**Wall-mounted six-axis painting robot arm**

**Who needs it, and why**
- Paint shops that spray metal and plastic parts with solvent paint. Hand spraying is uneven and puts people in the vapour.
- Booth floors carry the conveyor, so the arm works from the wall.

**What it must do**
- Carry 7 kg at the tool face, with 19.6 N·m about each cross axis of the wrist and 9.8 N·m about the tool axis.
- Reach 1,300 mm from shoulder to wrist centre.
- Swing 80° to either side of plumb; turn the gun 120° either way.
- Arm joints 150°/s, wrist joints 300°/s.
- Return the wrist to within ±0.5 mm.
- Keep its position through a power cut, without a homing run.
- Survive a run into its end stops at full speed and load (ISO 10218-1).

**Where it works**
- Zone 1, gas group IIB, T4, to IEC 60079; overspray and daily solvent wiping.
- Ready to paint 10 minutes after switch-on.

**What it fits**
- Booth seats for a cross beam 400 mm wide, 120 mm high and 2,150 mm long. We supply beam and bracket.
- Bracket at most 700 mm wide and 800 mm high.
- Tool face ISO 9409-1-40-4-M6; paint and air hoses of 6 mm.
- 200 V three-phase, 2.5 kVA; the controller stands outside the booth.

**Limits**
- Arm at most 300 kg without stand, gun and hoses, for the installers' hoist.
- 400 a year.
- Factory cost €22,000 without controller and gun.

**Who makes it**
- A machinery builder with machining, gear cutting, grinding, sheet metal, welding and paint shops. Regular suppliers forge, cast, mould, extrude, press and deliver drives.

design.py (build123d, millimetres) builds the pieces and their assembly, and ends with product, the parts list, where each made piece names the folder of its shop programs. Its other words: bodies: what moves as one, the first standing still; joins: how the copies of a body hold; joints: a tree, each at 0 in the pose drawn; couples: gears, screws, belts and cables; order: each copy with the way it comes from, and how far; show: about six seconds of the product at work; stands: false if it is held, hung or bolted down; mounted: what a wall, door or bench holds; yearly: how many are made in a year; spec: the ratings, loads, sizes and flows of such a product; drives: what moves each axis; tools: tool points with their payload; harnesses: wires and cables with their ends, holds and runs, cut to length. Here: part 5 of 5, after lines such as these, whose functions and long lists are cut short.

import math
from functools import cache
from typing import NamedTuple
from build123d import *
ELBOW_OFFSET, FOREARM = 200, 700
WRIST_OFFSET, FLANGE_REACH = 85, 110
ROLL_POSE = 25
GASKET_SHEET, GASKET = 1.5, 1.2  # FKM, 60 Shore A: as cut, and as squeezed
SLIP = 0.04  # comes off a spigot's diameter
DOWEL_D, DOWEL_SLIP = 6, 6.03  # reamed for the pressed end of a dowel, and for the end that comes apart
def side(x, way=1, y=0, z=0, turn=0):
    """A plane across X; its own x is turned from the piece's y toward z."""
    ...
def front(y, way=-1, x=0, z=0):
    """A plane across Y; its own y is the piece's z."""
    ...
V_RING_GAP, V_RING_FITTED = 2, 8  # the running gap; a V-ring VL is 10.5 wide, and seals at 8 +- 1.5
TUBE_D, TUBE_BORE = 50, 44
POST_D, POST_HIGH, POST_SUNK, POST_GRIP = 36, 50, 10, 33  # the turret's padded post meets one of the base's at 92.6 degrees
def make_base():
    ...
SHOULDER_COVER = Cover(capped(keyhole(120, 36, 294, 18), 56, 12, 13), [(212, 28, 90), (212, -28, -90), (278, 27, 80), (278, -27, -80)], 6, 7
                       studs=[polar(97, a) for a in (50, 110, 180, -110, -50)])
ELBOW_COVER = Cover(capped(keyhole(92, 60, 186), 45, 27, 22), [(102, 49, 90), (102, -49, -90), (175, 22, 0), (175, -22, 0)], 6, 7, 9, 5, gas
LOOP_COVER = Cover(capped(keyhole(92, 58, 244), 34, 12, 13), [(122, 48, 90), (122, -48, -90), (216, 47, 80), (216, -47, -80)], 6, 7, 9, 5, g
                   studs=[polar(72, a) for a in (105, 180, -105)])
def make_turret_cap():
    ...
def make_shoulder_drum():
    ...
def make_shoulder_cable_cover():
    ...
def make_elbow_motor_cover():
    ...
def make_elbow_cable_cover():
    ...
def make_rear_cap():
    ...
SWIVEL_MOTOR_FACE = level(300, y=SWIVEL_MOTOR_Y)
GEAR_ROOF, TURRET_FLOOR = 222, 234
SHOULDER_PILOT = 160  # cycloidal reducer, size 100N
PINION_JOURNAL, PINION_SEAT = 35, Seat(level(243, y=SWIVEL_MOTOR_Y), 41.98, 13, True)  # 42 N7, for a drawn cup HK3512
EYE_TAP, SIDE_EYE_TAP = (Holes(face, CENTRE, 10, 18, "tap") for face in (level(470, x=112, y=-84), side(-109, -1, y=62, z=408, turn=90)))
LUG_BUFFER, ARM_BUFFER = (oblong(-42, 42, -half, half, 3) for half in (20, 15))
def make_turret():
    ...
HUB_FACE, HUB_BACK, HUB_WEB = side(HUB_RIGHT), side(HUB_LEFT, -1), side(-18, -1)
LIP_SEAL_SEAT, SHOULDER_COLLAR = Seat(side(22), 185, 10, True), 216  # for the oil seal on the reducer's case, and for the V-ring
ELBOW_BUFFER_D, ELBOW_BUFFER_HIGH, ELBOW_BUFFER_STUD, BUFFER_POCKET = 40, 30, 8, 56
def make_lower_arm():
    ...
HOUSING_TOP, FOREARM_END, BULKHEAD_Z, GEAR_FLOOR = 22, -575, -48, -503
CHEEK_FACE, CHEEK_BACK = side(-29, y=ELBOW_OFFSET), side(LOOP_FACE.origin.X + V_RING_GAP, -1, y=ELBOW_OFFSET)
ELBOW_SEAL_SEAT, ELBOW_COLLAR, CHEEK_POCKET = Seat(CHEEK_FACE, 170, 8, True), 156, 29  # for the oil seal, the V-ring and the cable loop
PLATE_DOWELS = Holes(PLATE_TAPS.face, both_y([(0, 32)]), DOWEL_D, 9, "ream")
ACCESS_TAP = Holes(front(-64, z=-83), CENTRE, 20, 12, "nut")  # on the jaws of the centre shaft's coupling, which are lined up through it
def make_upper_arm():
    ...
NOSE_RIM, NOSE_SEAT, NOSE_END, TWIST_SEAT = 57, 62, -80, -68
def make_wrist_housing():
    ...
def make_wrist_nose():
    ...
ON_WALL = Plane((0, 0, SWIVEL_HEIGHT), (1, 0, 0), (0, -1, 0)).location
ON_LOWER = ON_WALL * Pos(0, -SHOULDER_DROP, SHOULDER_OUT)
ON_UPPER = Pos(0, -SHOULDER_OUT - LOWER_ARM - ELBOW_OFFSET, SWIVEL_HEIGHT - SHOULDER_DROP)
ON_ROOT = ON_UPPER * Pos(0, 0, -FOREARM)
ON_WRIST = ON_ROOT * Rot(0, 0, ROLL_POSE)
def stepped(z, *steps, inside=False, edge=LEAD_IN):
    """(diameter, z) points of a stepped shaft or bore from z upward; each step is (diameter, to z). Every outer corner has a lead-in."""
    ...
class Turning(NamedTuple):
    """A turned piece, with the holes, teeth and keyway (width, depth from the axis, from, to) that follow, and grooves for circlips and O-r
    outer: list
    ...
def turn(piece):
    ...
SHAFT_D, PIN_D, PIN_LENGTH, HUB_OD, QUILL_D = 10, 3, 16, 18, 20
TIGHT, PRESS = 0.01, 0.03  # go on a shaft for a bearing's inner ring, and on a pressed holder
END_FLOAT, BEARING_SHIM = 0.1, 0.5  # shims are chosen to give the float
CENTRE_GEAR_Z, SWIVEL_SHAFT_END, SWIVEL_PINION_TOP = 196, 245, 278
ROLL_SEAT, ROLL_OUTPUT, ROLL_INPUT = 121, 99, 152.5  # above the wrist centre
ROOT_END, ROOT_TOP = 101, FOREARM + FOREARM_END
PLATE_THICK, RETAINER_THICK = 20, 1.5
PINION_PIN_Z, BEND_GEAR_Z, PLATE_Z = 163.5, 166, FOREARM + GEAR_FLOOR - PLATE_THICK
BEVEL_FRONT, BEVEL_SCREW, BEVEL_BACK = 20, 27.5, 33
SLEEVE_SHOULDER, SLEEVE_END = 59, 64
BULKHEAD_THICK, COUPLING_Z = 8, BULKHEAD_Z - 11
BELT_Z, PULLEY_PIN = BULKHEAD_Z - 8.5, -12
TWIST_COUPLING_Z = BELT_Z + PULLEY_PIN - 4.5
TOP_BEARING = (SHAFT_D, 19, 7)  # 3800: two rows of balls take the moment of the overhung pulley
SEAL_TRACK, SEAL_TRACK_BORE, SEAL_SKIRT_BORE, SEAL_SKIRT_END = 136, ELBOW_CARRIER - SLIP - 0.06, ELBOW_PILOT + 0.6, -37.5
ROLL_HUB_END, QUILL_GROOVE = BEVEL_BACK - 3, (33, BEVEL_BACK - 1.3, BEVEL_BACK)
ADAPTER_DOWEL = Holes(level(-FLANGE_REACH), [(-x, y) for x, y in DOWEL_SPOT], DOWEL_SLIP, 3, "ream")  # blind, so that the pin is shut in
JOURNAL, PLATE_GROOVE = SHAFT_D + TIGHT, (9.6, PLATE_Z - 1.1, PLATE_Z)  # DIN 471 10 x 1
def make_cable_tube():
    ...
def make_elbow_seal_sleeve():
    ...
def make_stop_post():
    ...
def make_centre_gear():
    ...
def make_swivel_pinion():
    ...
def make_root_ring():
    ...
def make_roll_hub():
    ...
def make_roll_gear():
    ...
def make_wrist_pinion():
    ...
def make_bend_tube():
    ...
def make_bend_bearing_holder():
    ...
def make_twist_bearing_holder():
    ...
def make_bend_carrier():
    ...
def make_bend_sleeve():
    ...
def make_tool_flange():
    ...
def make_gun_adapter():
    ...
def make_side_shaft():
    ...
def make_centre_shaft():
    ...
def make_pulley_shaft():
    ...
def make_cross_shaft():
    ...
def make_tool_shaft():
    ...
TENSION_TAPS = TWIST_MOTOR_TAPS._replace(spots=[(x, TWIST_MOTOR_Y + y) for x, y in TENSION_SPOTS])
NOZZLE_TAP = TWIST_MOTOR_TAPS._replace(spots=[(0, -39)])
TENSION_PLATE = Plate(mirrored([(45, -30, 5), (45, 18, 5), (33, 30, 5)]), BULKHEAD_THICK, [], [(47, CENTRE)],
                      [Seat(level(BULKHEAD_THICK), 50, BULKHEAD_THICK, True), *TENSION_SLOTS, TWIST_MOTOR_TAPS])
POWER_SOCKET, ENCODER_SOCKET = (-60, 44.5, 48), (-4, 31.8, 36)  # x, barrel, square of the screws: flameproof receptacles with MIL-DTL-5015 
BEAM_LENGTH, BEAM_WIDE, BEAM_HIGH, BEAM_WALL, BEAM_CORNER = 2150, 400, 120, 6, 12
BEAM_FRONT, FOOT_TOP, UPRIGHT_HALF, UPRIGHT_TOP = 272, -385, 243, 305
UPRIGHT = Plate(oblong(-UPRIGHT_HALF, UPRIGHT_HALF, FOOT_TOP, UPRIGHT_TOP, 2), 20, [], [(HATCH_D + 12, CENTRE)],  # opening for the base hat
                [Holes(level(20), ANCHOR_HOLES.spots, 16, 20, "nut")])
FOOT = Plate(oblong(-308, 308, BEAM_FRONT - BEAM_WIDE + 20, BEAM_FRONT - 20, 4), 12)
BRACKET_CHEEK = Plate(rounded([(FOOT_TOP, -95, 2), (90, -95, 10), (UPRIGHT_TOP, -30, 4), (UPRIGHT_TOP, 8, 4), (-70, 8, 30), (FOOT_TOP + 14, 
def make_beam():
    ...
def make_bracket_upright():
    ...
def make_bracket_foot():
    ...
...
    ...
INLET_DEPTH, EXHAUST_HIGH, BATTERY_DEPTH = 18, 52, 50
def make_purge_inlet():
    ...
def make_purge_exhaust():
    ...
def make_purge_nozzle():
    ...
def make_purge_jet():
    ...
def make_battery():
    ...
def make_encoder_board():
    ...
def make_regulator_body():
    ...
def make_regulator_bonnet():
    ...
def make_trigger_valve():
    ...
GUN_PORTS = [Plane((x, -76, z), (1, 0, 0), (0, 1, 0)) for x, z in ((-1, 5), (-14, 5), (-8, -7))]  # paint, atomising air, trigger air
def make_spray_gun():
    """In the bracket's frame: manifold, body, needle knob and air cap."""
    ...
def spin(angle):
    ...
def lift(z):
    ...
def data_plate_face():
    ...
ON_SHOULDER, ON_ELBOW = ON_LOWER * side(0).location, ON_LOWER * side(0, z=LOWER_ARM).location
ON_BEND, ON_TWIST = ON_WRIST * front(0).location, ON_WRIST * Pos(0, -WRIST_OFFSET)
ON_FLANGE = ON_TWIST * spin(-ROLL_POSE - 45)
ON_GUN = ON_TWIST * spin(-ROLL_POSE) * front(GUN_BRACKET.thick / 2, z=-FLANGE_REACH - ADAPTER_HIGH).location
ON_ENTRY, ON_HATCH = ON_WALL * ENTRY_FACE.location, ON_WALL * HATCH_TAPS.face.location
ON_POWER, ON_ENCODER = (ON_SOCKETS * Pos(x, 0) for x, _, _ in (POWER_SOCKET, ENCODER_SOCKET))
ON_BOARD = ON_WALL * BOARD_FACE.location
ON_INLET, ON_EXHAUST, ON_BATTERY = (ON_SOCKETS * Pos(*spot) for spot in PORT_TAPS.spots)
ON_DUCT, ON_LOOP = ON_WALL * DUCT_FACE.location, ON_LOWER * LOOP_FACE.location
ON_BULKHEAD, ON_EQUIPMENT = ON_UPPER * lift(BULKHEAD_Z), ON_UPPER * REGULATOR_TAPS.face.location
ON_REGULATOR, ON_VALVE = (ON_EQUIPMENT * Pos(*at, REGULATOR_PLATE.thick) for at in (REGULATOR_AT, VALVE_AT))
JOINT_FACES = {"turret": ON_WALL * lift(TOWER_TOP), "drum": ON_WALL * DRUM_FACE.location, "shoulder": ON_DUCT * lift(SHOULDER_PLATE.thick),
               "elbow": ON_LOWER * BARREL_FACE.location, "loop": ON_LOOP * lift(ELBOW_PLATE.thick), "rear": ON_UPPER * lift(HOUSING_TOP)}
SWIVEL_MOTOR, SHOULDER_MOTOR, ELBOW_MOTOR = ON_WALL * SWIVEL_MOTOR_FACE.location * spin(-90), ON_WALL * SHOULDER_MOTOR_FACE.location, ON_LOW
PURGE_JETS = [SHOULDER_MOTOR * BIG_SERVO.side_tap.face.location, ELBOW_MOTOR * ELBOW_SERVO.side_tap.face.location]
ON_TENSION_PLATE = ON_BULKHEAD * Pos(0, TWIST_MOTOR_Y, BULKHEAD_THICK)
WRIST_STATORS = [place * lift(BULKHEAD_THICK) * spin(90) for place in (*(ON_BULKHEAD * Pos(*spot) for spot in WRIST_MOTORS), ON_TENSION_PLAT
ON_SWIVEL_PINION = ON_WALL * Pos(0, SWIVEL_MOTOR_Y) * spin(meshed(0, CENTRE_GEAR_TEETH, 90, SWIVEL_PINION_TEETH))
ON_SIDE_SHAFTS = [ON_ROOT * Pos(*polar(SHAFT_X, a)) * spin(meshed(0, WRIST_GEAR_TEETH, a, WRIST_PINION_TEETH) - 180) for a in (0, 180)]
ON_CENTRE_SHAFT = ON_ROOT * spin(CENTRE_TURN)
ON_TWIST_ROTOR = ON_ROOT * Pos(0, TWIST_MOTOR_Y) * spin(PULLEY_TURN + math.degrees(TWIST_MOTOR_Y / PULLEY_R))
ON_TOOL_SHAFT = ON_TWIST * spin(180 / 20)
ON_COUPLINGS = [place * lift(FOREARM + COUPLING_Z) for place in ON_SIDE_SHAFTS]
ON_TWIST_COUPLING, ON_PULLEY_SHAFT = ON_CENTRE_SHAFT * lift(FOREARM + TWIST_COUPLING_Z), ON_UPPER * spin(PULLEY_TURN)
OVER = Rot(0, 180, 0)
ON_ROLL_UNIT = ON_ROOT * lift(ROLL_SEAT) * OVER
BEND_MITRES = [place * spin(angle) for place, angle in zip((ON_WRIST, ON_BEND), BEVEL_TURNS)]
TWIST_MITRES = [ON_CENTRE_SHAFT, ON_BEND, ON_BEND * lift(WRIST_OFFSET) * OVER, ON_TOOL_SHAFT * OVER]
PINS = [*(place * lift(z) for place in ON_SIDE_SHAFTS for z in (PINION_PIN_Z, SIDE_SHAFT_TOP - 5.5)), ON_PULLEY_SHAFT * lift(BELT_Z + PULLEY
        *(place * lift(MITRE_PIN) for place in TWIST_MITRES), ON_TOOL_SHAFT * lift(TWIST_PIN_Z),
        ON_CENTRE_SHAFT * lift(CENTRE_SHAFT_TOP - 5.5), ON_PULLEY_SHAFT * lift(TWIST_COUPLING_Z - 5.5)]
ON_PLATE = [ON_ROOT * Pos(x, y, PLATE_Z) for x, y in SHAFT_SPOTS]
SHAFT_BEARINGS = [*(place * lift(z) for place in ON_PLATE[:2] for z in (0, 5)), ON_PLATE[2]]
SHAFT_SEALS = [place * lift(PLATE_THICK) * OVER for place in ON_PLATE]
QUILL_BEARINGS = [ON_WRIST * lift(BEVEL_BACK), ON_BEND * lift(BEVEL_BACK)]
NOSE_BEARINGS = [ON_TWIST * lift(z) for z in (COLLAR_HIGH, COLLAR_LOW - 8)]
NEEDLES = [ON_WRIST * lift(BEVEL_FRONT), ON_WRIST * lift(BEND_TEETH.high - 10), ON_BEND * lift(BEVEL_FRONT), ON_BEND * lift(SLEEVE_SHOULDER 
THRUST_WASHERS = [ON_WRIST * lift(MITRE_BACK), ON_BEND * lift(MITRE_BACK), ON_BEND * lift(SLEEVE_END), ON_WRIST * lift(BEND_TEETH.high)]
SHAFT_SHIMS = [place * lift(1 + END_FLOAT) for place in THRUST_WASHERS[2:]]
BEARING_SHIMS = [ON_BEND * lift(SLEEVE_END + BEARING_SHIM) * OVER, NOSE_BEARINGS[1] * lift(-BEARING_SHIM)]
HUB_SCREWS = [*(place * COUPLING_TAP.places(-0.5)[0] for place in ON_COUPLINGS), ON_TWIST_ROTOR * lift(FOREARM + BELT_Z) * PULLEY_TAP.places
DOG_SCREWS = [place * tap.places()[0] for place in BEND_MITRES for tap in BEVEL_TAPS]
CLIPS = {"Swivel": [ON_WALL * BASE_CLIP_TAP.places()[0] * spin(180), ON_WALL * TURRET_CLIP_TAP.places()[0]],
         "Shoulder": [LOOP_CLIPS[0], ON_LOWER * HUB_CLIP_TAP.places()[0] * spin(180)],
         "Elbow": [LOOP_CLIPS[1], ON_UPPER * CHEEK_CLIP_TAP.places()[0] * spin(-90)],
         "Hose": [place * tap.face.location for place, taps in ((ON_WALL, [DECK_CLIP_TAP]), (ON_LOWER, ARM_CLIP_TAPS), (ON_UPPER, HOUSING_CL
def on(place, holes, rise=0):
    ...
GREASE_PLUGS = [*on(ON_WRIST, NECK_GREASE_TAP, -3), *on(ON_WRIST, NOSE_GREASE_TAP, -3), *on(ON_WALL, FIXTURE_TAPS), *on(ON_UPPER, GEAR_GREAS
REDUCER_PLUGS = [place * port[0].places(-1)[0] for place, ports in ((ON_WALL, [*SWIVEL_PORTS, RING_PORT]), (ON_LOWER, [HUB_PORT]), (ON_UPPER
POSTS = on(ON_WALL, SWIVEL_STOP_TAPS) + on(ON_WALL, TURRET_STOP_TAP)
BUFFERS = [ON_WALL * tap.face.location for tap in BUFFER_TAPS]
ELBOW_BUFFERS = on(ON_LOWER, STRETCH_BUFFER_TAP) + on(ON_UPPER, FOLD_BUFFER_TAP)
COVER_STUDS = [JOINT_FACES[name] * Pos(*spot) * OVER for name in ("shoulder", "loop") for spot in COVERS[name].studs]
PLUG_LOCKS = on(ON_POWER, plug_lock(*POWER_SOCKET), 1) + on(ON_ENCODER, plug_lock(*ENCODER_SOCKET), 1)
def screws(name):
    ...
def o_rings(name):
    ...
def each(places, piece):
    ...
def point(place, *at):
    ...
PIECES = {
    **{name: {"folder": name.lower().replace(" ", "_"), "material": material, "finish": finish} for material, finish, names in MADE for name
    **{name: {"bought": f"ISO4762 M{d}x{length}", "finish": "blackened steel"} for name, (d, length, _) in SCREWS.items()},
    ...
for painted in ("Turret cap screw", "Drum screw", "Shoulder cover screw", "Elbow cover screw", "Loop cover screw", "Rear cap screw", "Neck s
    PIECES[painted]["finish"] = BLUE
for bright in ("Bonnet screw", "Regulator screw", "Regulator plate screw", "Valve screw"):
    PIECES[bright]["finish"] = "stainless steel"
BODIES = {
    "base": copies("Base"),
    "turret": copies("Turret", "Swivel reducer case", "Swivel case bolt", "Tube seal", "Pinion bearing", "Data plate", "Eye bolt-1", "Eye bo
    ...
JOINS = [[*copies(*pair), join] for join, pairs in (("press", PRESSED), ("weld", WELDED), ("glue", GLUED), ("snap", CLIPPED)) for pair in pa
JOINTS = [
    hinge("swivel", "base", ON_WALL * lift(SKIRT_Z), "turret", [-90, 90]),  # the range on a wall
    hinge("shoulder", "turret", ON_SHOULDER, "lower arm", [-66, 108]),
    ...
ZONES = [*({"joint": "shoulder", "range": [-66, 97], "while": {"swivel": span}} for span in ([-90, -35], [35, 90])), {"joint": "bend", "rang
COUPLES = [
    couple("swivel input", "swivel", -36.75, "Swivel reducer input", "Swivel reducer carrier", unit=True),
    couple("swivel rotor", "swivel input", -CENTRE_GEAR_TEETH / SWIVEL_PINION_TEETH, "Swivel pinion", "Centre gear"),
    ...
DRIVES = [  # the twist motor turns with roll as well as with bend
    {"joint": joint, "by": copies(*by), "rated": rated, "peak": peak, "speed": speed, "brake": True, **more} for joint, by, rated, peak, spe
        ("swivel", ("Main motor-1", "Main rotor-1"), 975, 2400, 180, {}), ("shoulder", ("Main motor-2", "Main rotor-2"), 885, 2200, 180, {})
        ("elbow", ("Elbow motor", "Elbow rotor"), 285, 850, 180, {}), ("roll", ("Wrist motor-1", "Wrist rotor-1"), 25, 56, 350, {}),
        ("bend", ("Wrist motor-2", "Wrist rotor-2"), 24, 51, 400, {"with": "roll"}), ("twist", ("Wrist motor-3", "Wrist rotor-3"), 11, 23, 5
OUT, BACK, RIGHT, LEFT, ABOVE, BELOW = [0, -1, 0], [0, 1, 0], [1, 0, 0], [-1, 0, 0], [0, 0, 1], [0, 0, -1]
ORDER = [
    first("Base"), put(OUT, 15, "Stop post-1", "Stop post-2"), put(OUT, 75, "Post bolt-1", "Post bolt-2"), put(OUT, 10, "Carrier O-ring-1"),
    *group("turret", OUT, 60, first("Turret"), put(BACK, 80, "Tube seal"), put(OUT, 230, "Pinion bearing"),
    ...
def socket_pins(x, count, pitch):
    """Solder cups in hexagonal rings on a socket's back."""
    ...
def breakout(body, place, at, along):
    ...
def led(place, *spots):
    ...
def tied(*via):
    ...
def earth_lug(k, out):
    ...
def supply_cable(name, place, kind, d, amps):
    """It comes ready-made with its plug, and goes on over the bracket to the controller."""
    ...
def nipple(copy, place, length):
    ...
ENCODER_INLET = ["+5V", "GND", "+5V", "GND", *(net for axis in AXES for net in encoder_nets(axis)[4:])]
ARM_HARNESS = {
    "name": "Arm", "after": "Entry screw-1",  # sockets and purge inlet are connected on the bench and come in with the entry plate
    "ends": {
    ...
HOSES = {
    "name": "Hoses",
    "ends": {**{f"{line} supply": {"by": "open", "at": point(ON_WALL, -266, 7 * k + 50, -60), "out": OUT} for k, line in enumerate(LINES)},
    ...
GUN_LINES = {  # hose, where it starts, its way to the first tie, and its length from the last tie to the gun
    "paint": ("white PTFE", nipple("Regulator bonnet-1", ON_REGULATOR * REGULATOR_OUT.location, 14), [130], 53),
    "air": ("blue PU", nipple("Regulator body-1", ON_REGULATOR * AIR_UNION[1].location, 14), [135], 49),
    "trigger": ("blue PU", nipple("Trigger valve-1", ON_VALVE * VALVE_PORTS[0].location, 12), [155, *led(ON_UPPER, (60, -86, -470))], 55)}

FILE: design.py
GUN_HOSES = {
    "name": "Gun hoses",
    "ends": {**{line: end for line, (_, end, _, _) in GUN_LINES.items()},
             **{f"gun {line}": nipple("Spray gun-1", ON_GUN * port.location, 12) for line, port in zip(GUN_LINES, GUN_PORTS)}},
    "holds": {"first tie": breakout("upper arm", ON_UPPER, (91, -140, -535), (0.25, -0.3, -0.9)), "last tie": breakout("flange", ON_UPPER, (22, -86, -838), (0.1, -0.45, 0.9))},
    "runs": [*([line, *lead, "first tie"] for line, (_, _, lead, _) in GUN_LINES.items()),
             tied("first tie", 720, *led(ON_UPPER, (176, -310, -604), (196, -370, -677), (137, -280, -763)), "last tie"),
             *(["last tie", tail, f"gun {line}"] for line, (_, _, _, tail) in GUN_LINES.items())],
    "cables": [{"kind": f"{hose} hose 6x4", "d": 6, "from": line, "to": f"gun {line}"} for line, (hose, _, _, _) in GUN_LINES.items()]}
HARNESSES = [
    ARM_HARNESS, HOSES, GUN_HOSES,
    supply_cable("Power", ON_POWER, "37x1.5 screened cable", POWER_CABLE, 11), supply_cable("Encoder", ON_ENCODER, "16x0.25 screened cable, twisted pairs", ENCODER_CABLE, 0.7),
    {"name": "Entry plate bond", "after": "Entry screw-1", "ends": {"base": earth_lug(2, ABOVE), "plate": {**earth_lug(3, RIGHT), "after": "Earth screw-3"}},
     "runs": [["base", 250, *led(ON_WALL, (80, 130, 48), (30, 190, 46)), "plate"]], "wires": [["PE", "base.1", "plate.1", "AWG14 green-yellow flex 600 V"]]},
    {"name": "Encoder inlet", "after": "Entry screw-1",
     "ends": {"socket": {"on": "Encoder socket-1", **socket_pins(ENCODER_SOCKET[0], len(ENCODER_INLET), 4)}, "board": {"board": "Encoder board-1", "ref": "J7"}},
     "runs": [{"via": ["socket", 245, *led(ON_WALL, (-40, 150, 82), (-60, 80, 60)), "board"], "cover": "twisted"}],
     "wires": [[net, f"socket.{k + 1}", f"board.{k + 1}", "AWG26 " + {"+5V": "red", "GND": "black"}.get(net, ("blue", "white")[k % 2]), 0.35] for k, net in enumerate(ENCODER_INLET)]},
    {"name": "Battery", "after": "Entry screw-1",
     "ends": {"cell": {"on": "Battery-1", "by": "lead", "at": point(ON_BATTERY, 0, 0, -BATTERY_DEPTH), "out": BELOW}, "board": {"board": "Encoder board-1", "ref": "J8"}},
     "runs": [{"via": ["cell", 275, *led(ON_WALL, (-44, 110, 84), (-54, 20, 50)), "board"], "cover": "twisted"}],
     "wires": [["CELL1", "cell.1", "board.1", "AWG26 red", 0.01], ["GND", "cell.2", "board.2", "AWG26 black", 0.01]]},
    {"name": "Purge monitor",
     "ends": {"switches": {"on": "Purge exhaust-1", "by": "lead", "at": point(ON_EXHAUST, 0, -17, 40), "out": BACK},
              "inputs": {"by": "open", "at": point(ON_EXHAUST, 0, -70, 110), "out": BELOW}},
     "runs": [{"via": ["switches", 100, "inputs"], "cover": "blue sleeve"}],
     "wires": [[net, f"switches.{k + 1}", f"inputs.{k + 1}", f"AWG24 {colour}", 0.003]
               for k, (net, colour) in enumerate((("FLOW", "brown"), ("FLOW_0V", "blue"), ("PRESSURE", "white"), ("PRESSURE_0V", "black")))]}]


if __name__ == "__main__":
    assembly = Compound(children=[
        ON_WALL * Pos(0, FOOT_TOP - FOOT.thick - BEAM_HIGH / 2, BEAM_FRONT - BEAM_WIDE / 2) * make_beam(),  # Beam-1
        ON_WALL * front(FOOT_TOP).location * make_bracket_foot(),  # Bracket foot-1
        ON_WALL * lift(-UPRIGHT.thick) * make_bracket_upright(),  # Bracket upright-1
        *each([ON_WALL * side(x).location for x in (UPRIGHT_HALF, -UPRIGHT_HALF - BRACKET_CHEEK.thick)], make_bracket_cheek()),  # Bracket cheek
        ON_WALL * make_base(),  # Base-1
        ON_WALL * make_cable_tube(),  # Cable tube-1
        ON_HATCH * make_hatch_gasket(),  # Hatch gasket-1
        ON_HATCH * lift(GASKET) * make_base_hatch(),  # Base hatch-1
        ON_ENTRY * make_entry_gasket(),  # Entry gasket-1
        ON_ENTRY * lift(GASKET) * make_entry_plate(),  # Entry plate-1
        ON_POWER * panel_socket(*POWER_SOCKET),  # Power socket-1
        ON_ENCODER * panel_socket(*ENCODER_SOCKET),  # Encoder socket-1
        ON_POWER * angle_plug(POWER_SOCKET, POWER_CABLE),  # Power plug-1
        ON_ENCODER * angle_plug(ENCODER_SOCKET, ENCODER_CABLE),  # Encoder plug-1
        *each(PLUG_LOCKS, set_screw(4, 5)),  # Plug lock screw
        ON_INLET * make_purge_inlet(),  # Purge inlet-1
        ON_EXHAUST * make_purge_exhaust(),  # Purge exhaust-1
        ON_BOARD * make_encoder_board(),  # Encoder board-1
        ON_BATTERY * make_battery(),  # Battery-1
        *each(POSTS, make_stop_post()),  # Stop post
        POSTS[2] * ring((POST_SUNK, (96, POST_HIGH)), (POST_SUNK, (POST_D - 1, POST_HIGH))),  # Stop sleeve-1
        BUFFERS[0] * buffer_rail(LUG_BUFFER),  # Lug buffer-1
        BUFFERS[1] * buffer_rail(ARM_BUFFER),  # Arm buffer-1
        *each(ELBOW_BUFFERS, buffer(ELBOW_BUFFER_D, ELBOW_BUFFER_HIGH, ELBOW_BUFFER_STUD)),  # Elbow buffer
        ON_WALL * make_swivel_reducer_carrier(),  # Swivel reducer carrier-1
        ON_WALL * make_swivel_reducer_case(),  # Swivel reducer case-1
        ON_WALL * make_swivel_reducer_input(),  # Swivel reducer input-1
        ON_WALL * lift(CENTRE_GEAR_Z) * make_centre_gear(),  # Centre gear-1
        ON_SWIVEL_PINION * make_swivel_pinion(),  # Swivel pinion-1
        ON_WALL * PINION_SEAT.face.location * lift(-PINION_SEAT.depth) * ring((0, (42, 12)), (0, (PINION_JOURNAL + SLIP, 12))),  # Pinion bearing-1
        ON_WALL * make_turret(),  # Turret-1
        ON_WALL * lift(GEAR_ROOF + 8) * OVER * lip_seal(TUBE_D - SLIP, 72, 8),  # Tube seal-1
        ON_WALL * data_plate_face().location * make_data_plate(),  # Data plate-1
        *each(on(ON_WALL, EYE_TAP) + on(ON_WALL, SIDE_EYE_TAP), make_eye_bolt()),  # Eye bolt
        *each([SWIVEL_MOTOR, SHOULDER_MOTOR], servo_stator(BIG_SERVO)),  # Main motor
        *each([ON_SWIVEL_PINION * lift(SWIVEL_MOTOR_FACE.origin.Z), SHOULDER_MOTOR], servo_rotor(BIG_SERVO)),  # Main rotor
        JOINT_FACES["turret"] * make_turret_cap_gasket(),  # Turret cap gasket-1
        JOINT_FACES["turret"] * lift(GASKET) * make_turret_cap(),  # Turret cap-1
        JOINT_FACES["drum"] * make_drum_gasket(),  # Drum gasket-1
        JOINT_FACES["drum"] * lift(GASKET) * make_shoulder_drum(),  # Shoulder drum-1
        ON_DUCT * make_shoulder_cable_plate(),  # Shoulder cable plate-1
        JOINT_FACES["shoulder"] * make_shoulder_cable_cover(),  # Shoulder cable cover-1
        ON_SHOULDER * make_shoulder_reducer_case(),  # Shoulder reducer case-1
        ON_SHOULDER * make_shoulder_reducer_carrier(),  # Shoulder reducer carrier-1
        SHOULDER_MOTOR * make_shoulder_reducer_input(),  # Shoulder reducer input-1
        ON_LOWER * make_lower_arm(),  # Lower arm-1
        ON_LOWER * HUB_WEB.location * make_shoulder_bolt_ring(),  # Shoulder bolt ring-1
        ELBOW_MOTOR * make_elbow_bolt_ring(),  # Elbow bolt ring-1
        ON_LOWER * LIP_SEAL_SEAT.face.location * OVER * lip_seal(SHOULDER_PILOT, LIP_SEAL_SEAT.d, LIP_SEAL_SEAT.depth),  # Shoulder lip seal-1
        ON_LOWER * HUB_BACK.location * lift(V_RING_GAP - V_RING_FITTED) * v_ring(SHOULDER_COLLAR),  # Shoulder face seal-1
        ELBOW_MOTOR * servo_stator(ELBOW_SERVO),  # Elbow motor-1
        ELBOW_MOTOR * servo_rotor(ELBOW_SERVO),  # Elbow rotor-1
        ELBOW_MOTOR * make_elbow_reducer_input(),  # Elbow reducer input-1
        ON_ELBOW * make_elbow_reducer_carrier(),  # Elbow reducer carrier-1
        ON_ELBOW * make_elbow_reducer_case(),  # Elbow reducer case-1
        JOINT_FACES["elbow"] * make_elbow_motor_cover(),  # Elbow motor cover-1
        ON_LOOP * make_elbow_cable_plate(),  # Elbow cable plate-1
        JOINT_FACES["loop"] * make_elbow_cable_cover(),  # Elbow cable cover-1
        ON_UPPER * make_upper_arm(),  # Upper arm-1
        ON_ELBOW * make_elbow_seal_sleeve(),  # Elbow seal sleeve-1
        ON_UPPER * CHEEK_FACE.location * OVER * lip_seal(SEAL_TRACK, ELBOW_SEAL_SEAT.d, ELBOW_SEAL_SEAT.depth),  # Elbow inner seal-1
        ON_UPPER * CHEEK_BACK.location * lift(V_RING_GAP - V_RING_FITTED) * v_ring(ELBOW_COLLAR),  # Elbow face seal-1
        ON_UPPER * ACCESS_TAP.face.location * make_access_plug(),  # Access plug-1
        JOINT_FACES["rear"] * make_rear_cap_gasket(),  # Rear cap gasket-1
        JOINT_FACES["rear"] * lift(GASKET) * make_rear_cap(),  # Rear cap-1
        ON_BULKHEAD * make_bulkhead(),  # Bulkhead-1
        ON_BULKHEAD * NOZZLE_TAP.places()[0] * make_purge_nozzle(),  # Purge nozzle-1
        *each(PURGE_JETS, make_purge_jet()),  # Purge jet
        *each(WRIST_STATORS, servo_stator(WRIST_SERVO)),  # Wrist motor
        *each([place * lift(FOREARM + BULKHEAD_Z + k * BULKHEAD_THICK) for place, k in zip((*ON_SIDE_SHAFTS, ON_TWIST_ROTOR), (1, 1, 2))], servo_rotor(WRIST_SERVO)),  # Wrist rotor
        ON_TENSION_PLATE * make_tension_plate(),  # Tension plate-1
        *each(on(ON_BULKHEAD, TENSION_TAPS, TENSION_PLATE.thick), washer(5.3, 10, 1)),  # Tension washer
        *each(ON_COUPLINGS, make_coupling_motor_hub()),  # Coupling motor hub
        *each([*ON_COUPLINGS, ON_TWIST_COUPLING], make_coupling_spider()),  # Coupling spider
        *each([*ON_COUPLINGS, ON_TWIST_COUPLING, ON_PULLEY_SHAFT * lift(TWIST_COUPLING_Z - 34) * OVER], make_coupling_shaft_hub()),  # Coupling shaft hub
        *each(ON_SIDE_SHAFTS, make_side_shaft()),  # Side shaft
        *each([ON_SIDE_SHAFTS[0] * lift(PINION_PIN_Z) * OVER, ON_SIDE_SHAFTS[1] * lift(PINION_PIN_Z)], make_wrist_pinion()),  # Wrist pinion
        ON_TWIST_ROTOR * lift(FOREARM + BELT_Z) * make_motor_pulley(),  # Motor pulley-1
        ON_PULLEY_SHAFT * make_pulley_shaft(),  # Pulley shaft-1
        ON_PULLEY_SHAFT * lift(BELT_Z) * make_shaft_pulley(),  # Shaft pulley-1
        ON_UPPER * lift(BELT_Z) * make_twist_belt(),  # Twist belt-1
        ON_BULKHEAD * bearing_inner(*TOP_BEARING),  # Top bearing inner-1
        ON_BULKHEAD * bearing_outer(*TOP_BEARING),  # Top bearing outer-1
        ON_CENTRE_SHAFT * make_centre_shaft(),  # Centre shaft-1
        ON_ROOT * lift(PLATE_Z) * make_bearing_plate(),  # Bearing plate-1
        ON_ROOT * lift(PLATE_Z - RETAINER_THICK) * make_bearing_retainer(),  # Bearing retainer-1
        *each(on(ON_UPPER, PLATE_DOWELS, -PLATE_DOWELS.depth), ring((0, (DOWEL_D + TIGHT, 28)), None)),  # Plate dowel
        *each(SHAFT_SEALS[:2], lip_seal(12, 22, 7)),  # Side shaft seal
        SHAFT_SEALS[2] * lip_seal(SHAFT_D - SLIP / 2, 22, 7),  # Centre shaft seal-1
        *each([place * lift(-1) for place in ON_PLATE], circlip(PLATE_GROOVE[0], 1, 1.8, 3.3)),  # Shaft circlip
        ON_WRIST * lift(BEVEL_BACK + 7) * circlip(19, 1.2, 2.6, 4),  # Tube circlip-1

        QUILL_BEARINGS[0] * OVER * snap_ring(QUILL_GROOVE[0], 1.2, 1.75, 5),  # Quill snap ring-1
        *each(SHAFT_BEARINGS, bearing_inner(SHAFT_D, 19, 5)),  # Shaft bearing inner
        *each(SHAFT_BEARINGS, bearing_outer(SHAFT_D, 19, 5)),  # Shaft bearing outer
        ON_ROOT * make_bend_tube(),  # Bend tube-1
        ON_ROOT * make_root_ring(),  # Root ring-1
        ON_ROOT * lift(ROOT_END) * lip_seal(80, 100, 7),  # Roll seal-1
        ON_ROLL_UNIT * make_roll_unit_housing(),  # Roll reducer housing-1
        ON_ROLL_UNIT * make_roll_unit_input_shaft(),  # Roll reducer input-1
        ON_ROOT * lift(ROLL_INPUT) * make_roll_gear(),  # Roll gear-1
        ON_ROLL_UNIT * spin(-ROLL_POSE) * make_roll_unit_output(),  # Roll reducer output-1
        ON_WRIST * make_roll_hub(),  # Roll hub-1
        ON_WRIST * make_wrist_housing(),  # Wrist housing-1
        *each(QUILL_BEARINGS, bearing_inner(QUILL_D, 32, 7)),  # Quill bearing inner
        *each(QUILL_BEARINGS, bearing_outer(QUILL_D, 32, 7)),  # Quill bearing outer
        *each(NEEDLES, ring((0, (14, 10)), (0, (SHAFT_D + 0.04, 10)))),  # Needle bearing
        *each(THRUST_WASHERS, washer(10.2, 18, 1)),  # Thrust washer
        *each(SHAFT_SHIMS, washer(10.1, 16, 1 - END_FLOAT)),  # Shaft shim
        *each(BEARING_SHIMS, washer(22, 25.9, BEARING_SHIM - END_FLOAT / 2)),  # Bearing shim
        *each(BEND_MITRES, make_bend_mitre_gear()),  # Bend mitre gear
        *each(TWIST_MITRES, make_twist_mitre_gear()),  # Twist mitre gear
        *each([place * front(PIN_LENGTH / 2).location for place in PINS], turn(Turning(stepped(0, (PIN_D, PIN_LENGTH), edge=0.3), [(1.8, 0), (1.8, PIN_LENGTH)]))),  # Spring pin
        *each(HUB_SCREWS, set_screw(4, 5)),  # Hub set screw
        *each(DOG_SCREWS, make_dog_screw()),  # Dog screw
        *each(REDUCER_PLUGS, set_screw(10, 10)),  # Reducer plug
        *each(GREASE_PLUGS, set_screw(6, 6)),  # Grease plug
        ON_BEND * make_bend_carrier(),  # Bend carrier-1
        ON_BEND * make_bend_sleeve(),  # Bend sleeve-1
        ON_BEND * lift(NOSE_RIM - 1) * OVER * lip_seal(90 - SLIP, 95, 4),  # Bend seal-1
        ON_BEND * make_bend_bearing_holder(),  # Bend bearing holder-1
        ON_BEND * lift(SLEEVE_SHOULDER) * bearing_inner(17, 26, 5),  # Sleeve bearing inner-1
        ON_BEND * lift(SLEEVE_SHOULDER) * bearing_outer(17, 26, 5),  # Sleeve bearing outer-1
        ON_BEND * make_bend_reducer_ring(),  # Bend reducer ring-1
        ON_BEND * make_bend_reducer_flange(),  # Bend reducer flange-1
        ON_BEND * make_bend_wave_generator(),  # Bend wave generator-1
        ON_BEND * make_cross_shaft(),  # Cross shaft-1
        ON_WRIST * make_wrist_nose(),  # Wrist nose-1
        *each(NOSE_BEARINGS, bearing_inner(SHAFT_D, 26, 8)),  # Nose bearing inner
        *each(NOSE_BEARINGS, bearing_outer(SHAFT_D, 26, 8)),  # Nose bearing outer
        ON_TOOL_SHAFT * make_twist_bearing_holder(),  # Twist bearing holder-1
        ON_TOOL_SHAFT * make_tool_shaft(),  # Tool shaft-1
        ON_TOOL_SHAFT * make_twist_wave_generator(),  # Twist wave generator-1
        ON_TWIST * make_twist_reducer_housing(),  # Twist reducer housing-1
        ON_FLANGE * make_twist_reducer_output(),  # Twist reducer output-1
        ON_FLANGE * make_tool_flange(),  # Tool flange-1
        on(ON_FLANGE, ADAPTER_DOWEL)[0] * ring((-2.5, (DOWEL_D + TIGHT, 5.5)), None),  # Flange dowel-1
        ON_FLANGE * make_gun_adapter(),  # Gun adapter-1
        ON_GUN * make_gun_bracket(),  # Gun bracket-1
        ON_GUN * make_spray_gun(),  # Spray gun-1
        ON_EQUIPMENT * make_regulator_plate(),  # Regulator plate-1
        ON_REGULATOR * make_regulator_body(),  # Regulator body-1
        ON_REGULATOR * make_regulator_bonnet(),  # Regulator bonnet-1
        ON_VALVE * make_trigger_valve(),  # Trigger valve-1
        *each(CLIPS["Swivel"], cable_clip("Swivel")),  # Swivel clip
        *each(CLIPS["Shoulder"], cable_clip("Shoulder")),  # Shoulder clip
        *each(CLIPS["Elbow"], cable_clip("Elbow")),  # Elbow clip
        *each(CLIPS["Hose"], cable_clip("Hose")),  # Hose clip
        JOINT_FACES["shoulder"] * cover_cord(SHOULDER_COVER),  # Shoulder cover cord-1
        JOINT_FACES["elbow"] * cover_cord(ELBOW_COVER),  # Elbow cover cord-1
        JOINT_FACES["loop"] * cover_cord(LOOP_COVER),  # Loop cover cord-1
        *each(COVER_STUDS, make_cover_stud()),  # Cover stud
        *o_rings("Carrier O-ring"),  # Carrier O-ring
        *o_rings("Tube O-ring"),  # Tube O-ring
        *o_rings("Swivel case O-ring"),  # Swivel case O-ring
        *o_rings("Shoulder case O-ring"),  # Shoulder case O-ring
        *o_rings("Shoulder web O-ring"),  # Shoulder web O-ring
        *o_rings("Neck O-ring"),  # Neck O-ring
        *o_rings("Snout O-ring"),  # Snout O-ring
        *o_rings("Bend O-ring"),  # Bend O-ring
        *o_rings("Twist O-ring"),  # Twist O-ring
        *screws("Anchor bolt"),  # Anchor bolt
        *screws("Swivel carrier bolt"),  # Swivel carrier bolt
        *screws("Tube screw"),  # Tube screw
        *screws("Hatch screw"),  # Hatch screw
        *screws("Entry screw"),  # Entry screw
        *screws("Socket screw"),  # Socket screw
        *screws("Board screw"),  # Board screw
        *screws("Earth screw"),  # Earth screw
        *screws("Buffer screw"),  # Buffer screw
        *screws("Clip screw"),  # Clip screw
        *screws("Loop clip screw"),  # Loop clip screw
        *screws("Post bolt"),  # Post bolt
        *screws("Input gear screw"),  # Input gear screw
        *screws("Swivel case bolt"),  # Swivel case bolt
        *screws("Centre gear screw"),  # Centre gear screw
        *screws("Swivel motor screw"),  # Swivel motor screw
        *screws("Shoulder motor screw"),  # Shoulder motor screw
        *screws("Shoulder case bolt"),  # Shoulder case bolt
        *screws("Shoulder plate screw"),  # Shoulder plate screw
        *screws("Turret cap screw"),  # Turret cap screw
        *screws("Drum screw"),  # Drum screw
        *screws("Shoulder cover screw"),  # Shoulder cover screw
        *screws("Shoulder carrier bolt"),  # Shoulder carrier bolt
        *screws("Elbow carrier bolt"),  # Elbow carrier bolt
        *screws("Elbow motor screw"),  # Elbow motor screw
        *screws("Elbow plate screw"),  # Elbow plate screw
        *screws("Elbow cover screw"),  # Elbow cover screw
        *screws("Loop cover screw"),  # Loop cover screw
        *screws("Elbow case bolt"),  # Elbow case bolt
        *screws("Bulkhead screw"),  # Bulkhead screw
        *screws("Wrist motor screw"),  # Wrist motor screw
        *screws("Twist motor screw"),  # Twist motor screw
        *screws("Tension screw"),  # Tension screw
        *screws("Rear cap screw"),  # Rear cap screw
        *screws("Bearing plate screw"),  # Bearing plate screw
        *screws("Root ring screw"),  # Root ring screw
        *screws("Roll case screw"),  # Roll case screw
        *screws("Regulator plate screw"),  # Regulator plate screw
        *screws("Regulator screw"),  # Regulator screw
        *screws("Bonnet screw"),  # Bonnet screw
        *screws("Valve screw"),  # Valve screw
        *screws("Roll gear screw"),  # Roll gear screw
        *screws("Roll hub screw"),  # Roll hub screw
        *screws("Neck screw"),  # Neck screw
        *screws("Carrier screw"),  # Carrier screw
        *screws("Bend ring screw"),  # Bend ring screw
        *screws("Wave generator screw"),  # Wave generator screw
        *screws("Bend flange screw"),  # Bend flange screw
        *screws("Twist case screw"),  # Twist case screw
        *screws("Flange screw"),  # Flange screw
        *screws("Adapter screw"),  # Adapter screw
        *screws("Bracket screw"),  # Bracket screw
        *screws("Gun screw"),  # Gun screw
    ])

product = {
    "name": "Wall-mounted painting robot",
    "yearly": 400,
    "pieces": PIECES,
    "bodies": BODIES,
    "joins": JOINS,
    "joints": JOINTS,
    "couples": COUPLES,
    "drives": DRIVES,
    "tools": [{"on": "Tool flange-1", "at": point(ON_TWIST, 0, 0, -FLANGE_REACH), "payload_kg": 7, "zones": ZONES}],
    "harnesses": HARNESSES,
    "order": ORDER,
    "show": [
        {"move": {"swivel": -35, "shoulder": -20, "elbow": 25, "roll": 30, "bend": 80, "twist": 45}, "seconds": 1.3},
        {"move": {"swivel": 35, "roll": 0, "bend": -80, "twist": 0}, "seconds": 1.6},
        {"move": {"shoulder": 25, "elbow": 60, "roll": -10, "twist": 120}, "seconds": 0.8},
        {"move": {"swivel": -35, "roll": -30, "bend": 80, "twist": 45}, "seconds": 1.6},
        {"move": {"swivel": 0, "shoulder": 0, "elbow": 0, "roll": 0, "bend": 0, "twist": 0}, "seconds": 1.2}],
    "stands": False,
    "mounted": ["Beam-1"],
    "spec": {"grams": 265000 + 101000 + 81000 + 1300,  # robot; beam, bracket and paint equipment as estimated
             "volts": 200, "watts": 2500, "mates": [["Tool flange-1", "PCD 40"]],  # the supply is 2.5 kVA
             "loads": [{"joint": joint, "newton_metres": load} for joint, load in (("roll", 19.6), ("bend", 19.6), ("twist", 9.8))],
             "flows": [{"of": "air", "bar": 0.02, "bore": 4,  # the purge, from the wrist motors back to the base
                        "in": point(ON_BULKHEAD, *NOZZLE_TAP.spots[0], -5), "out": point(ON_EXHAUST, 0, 0, -14)}]},
}
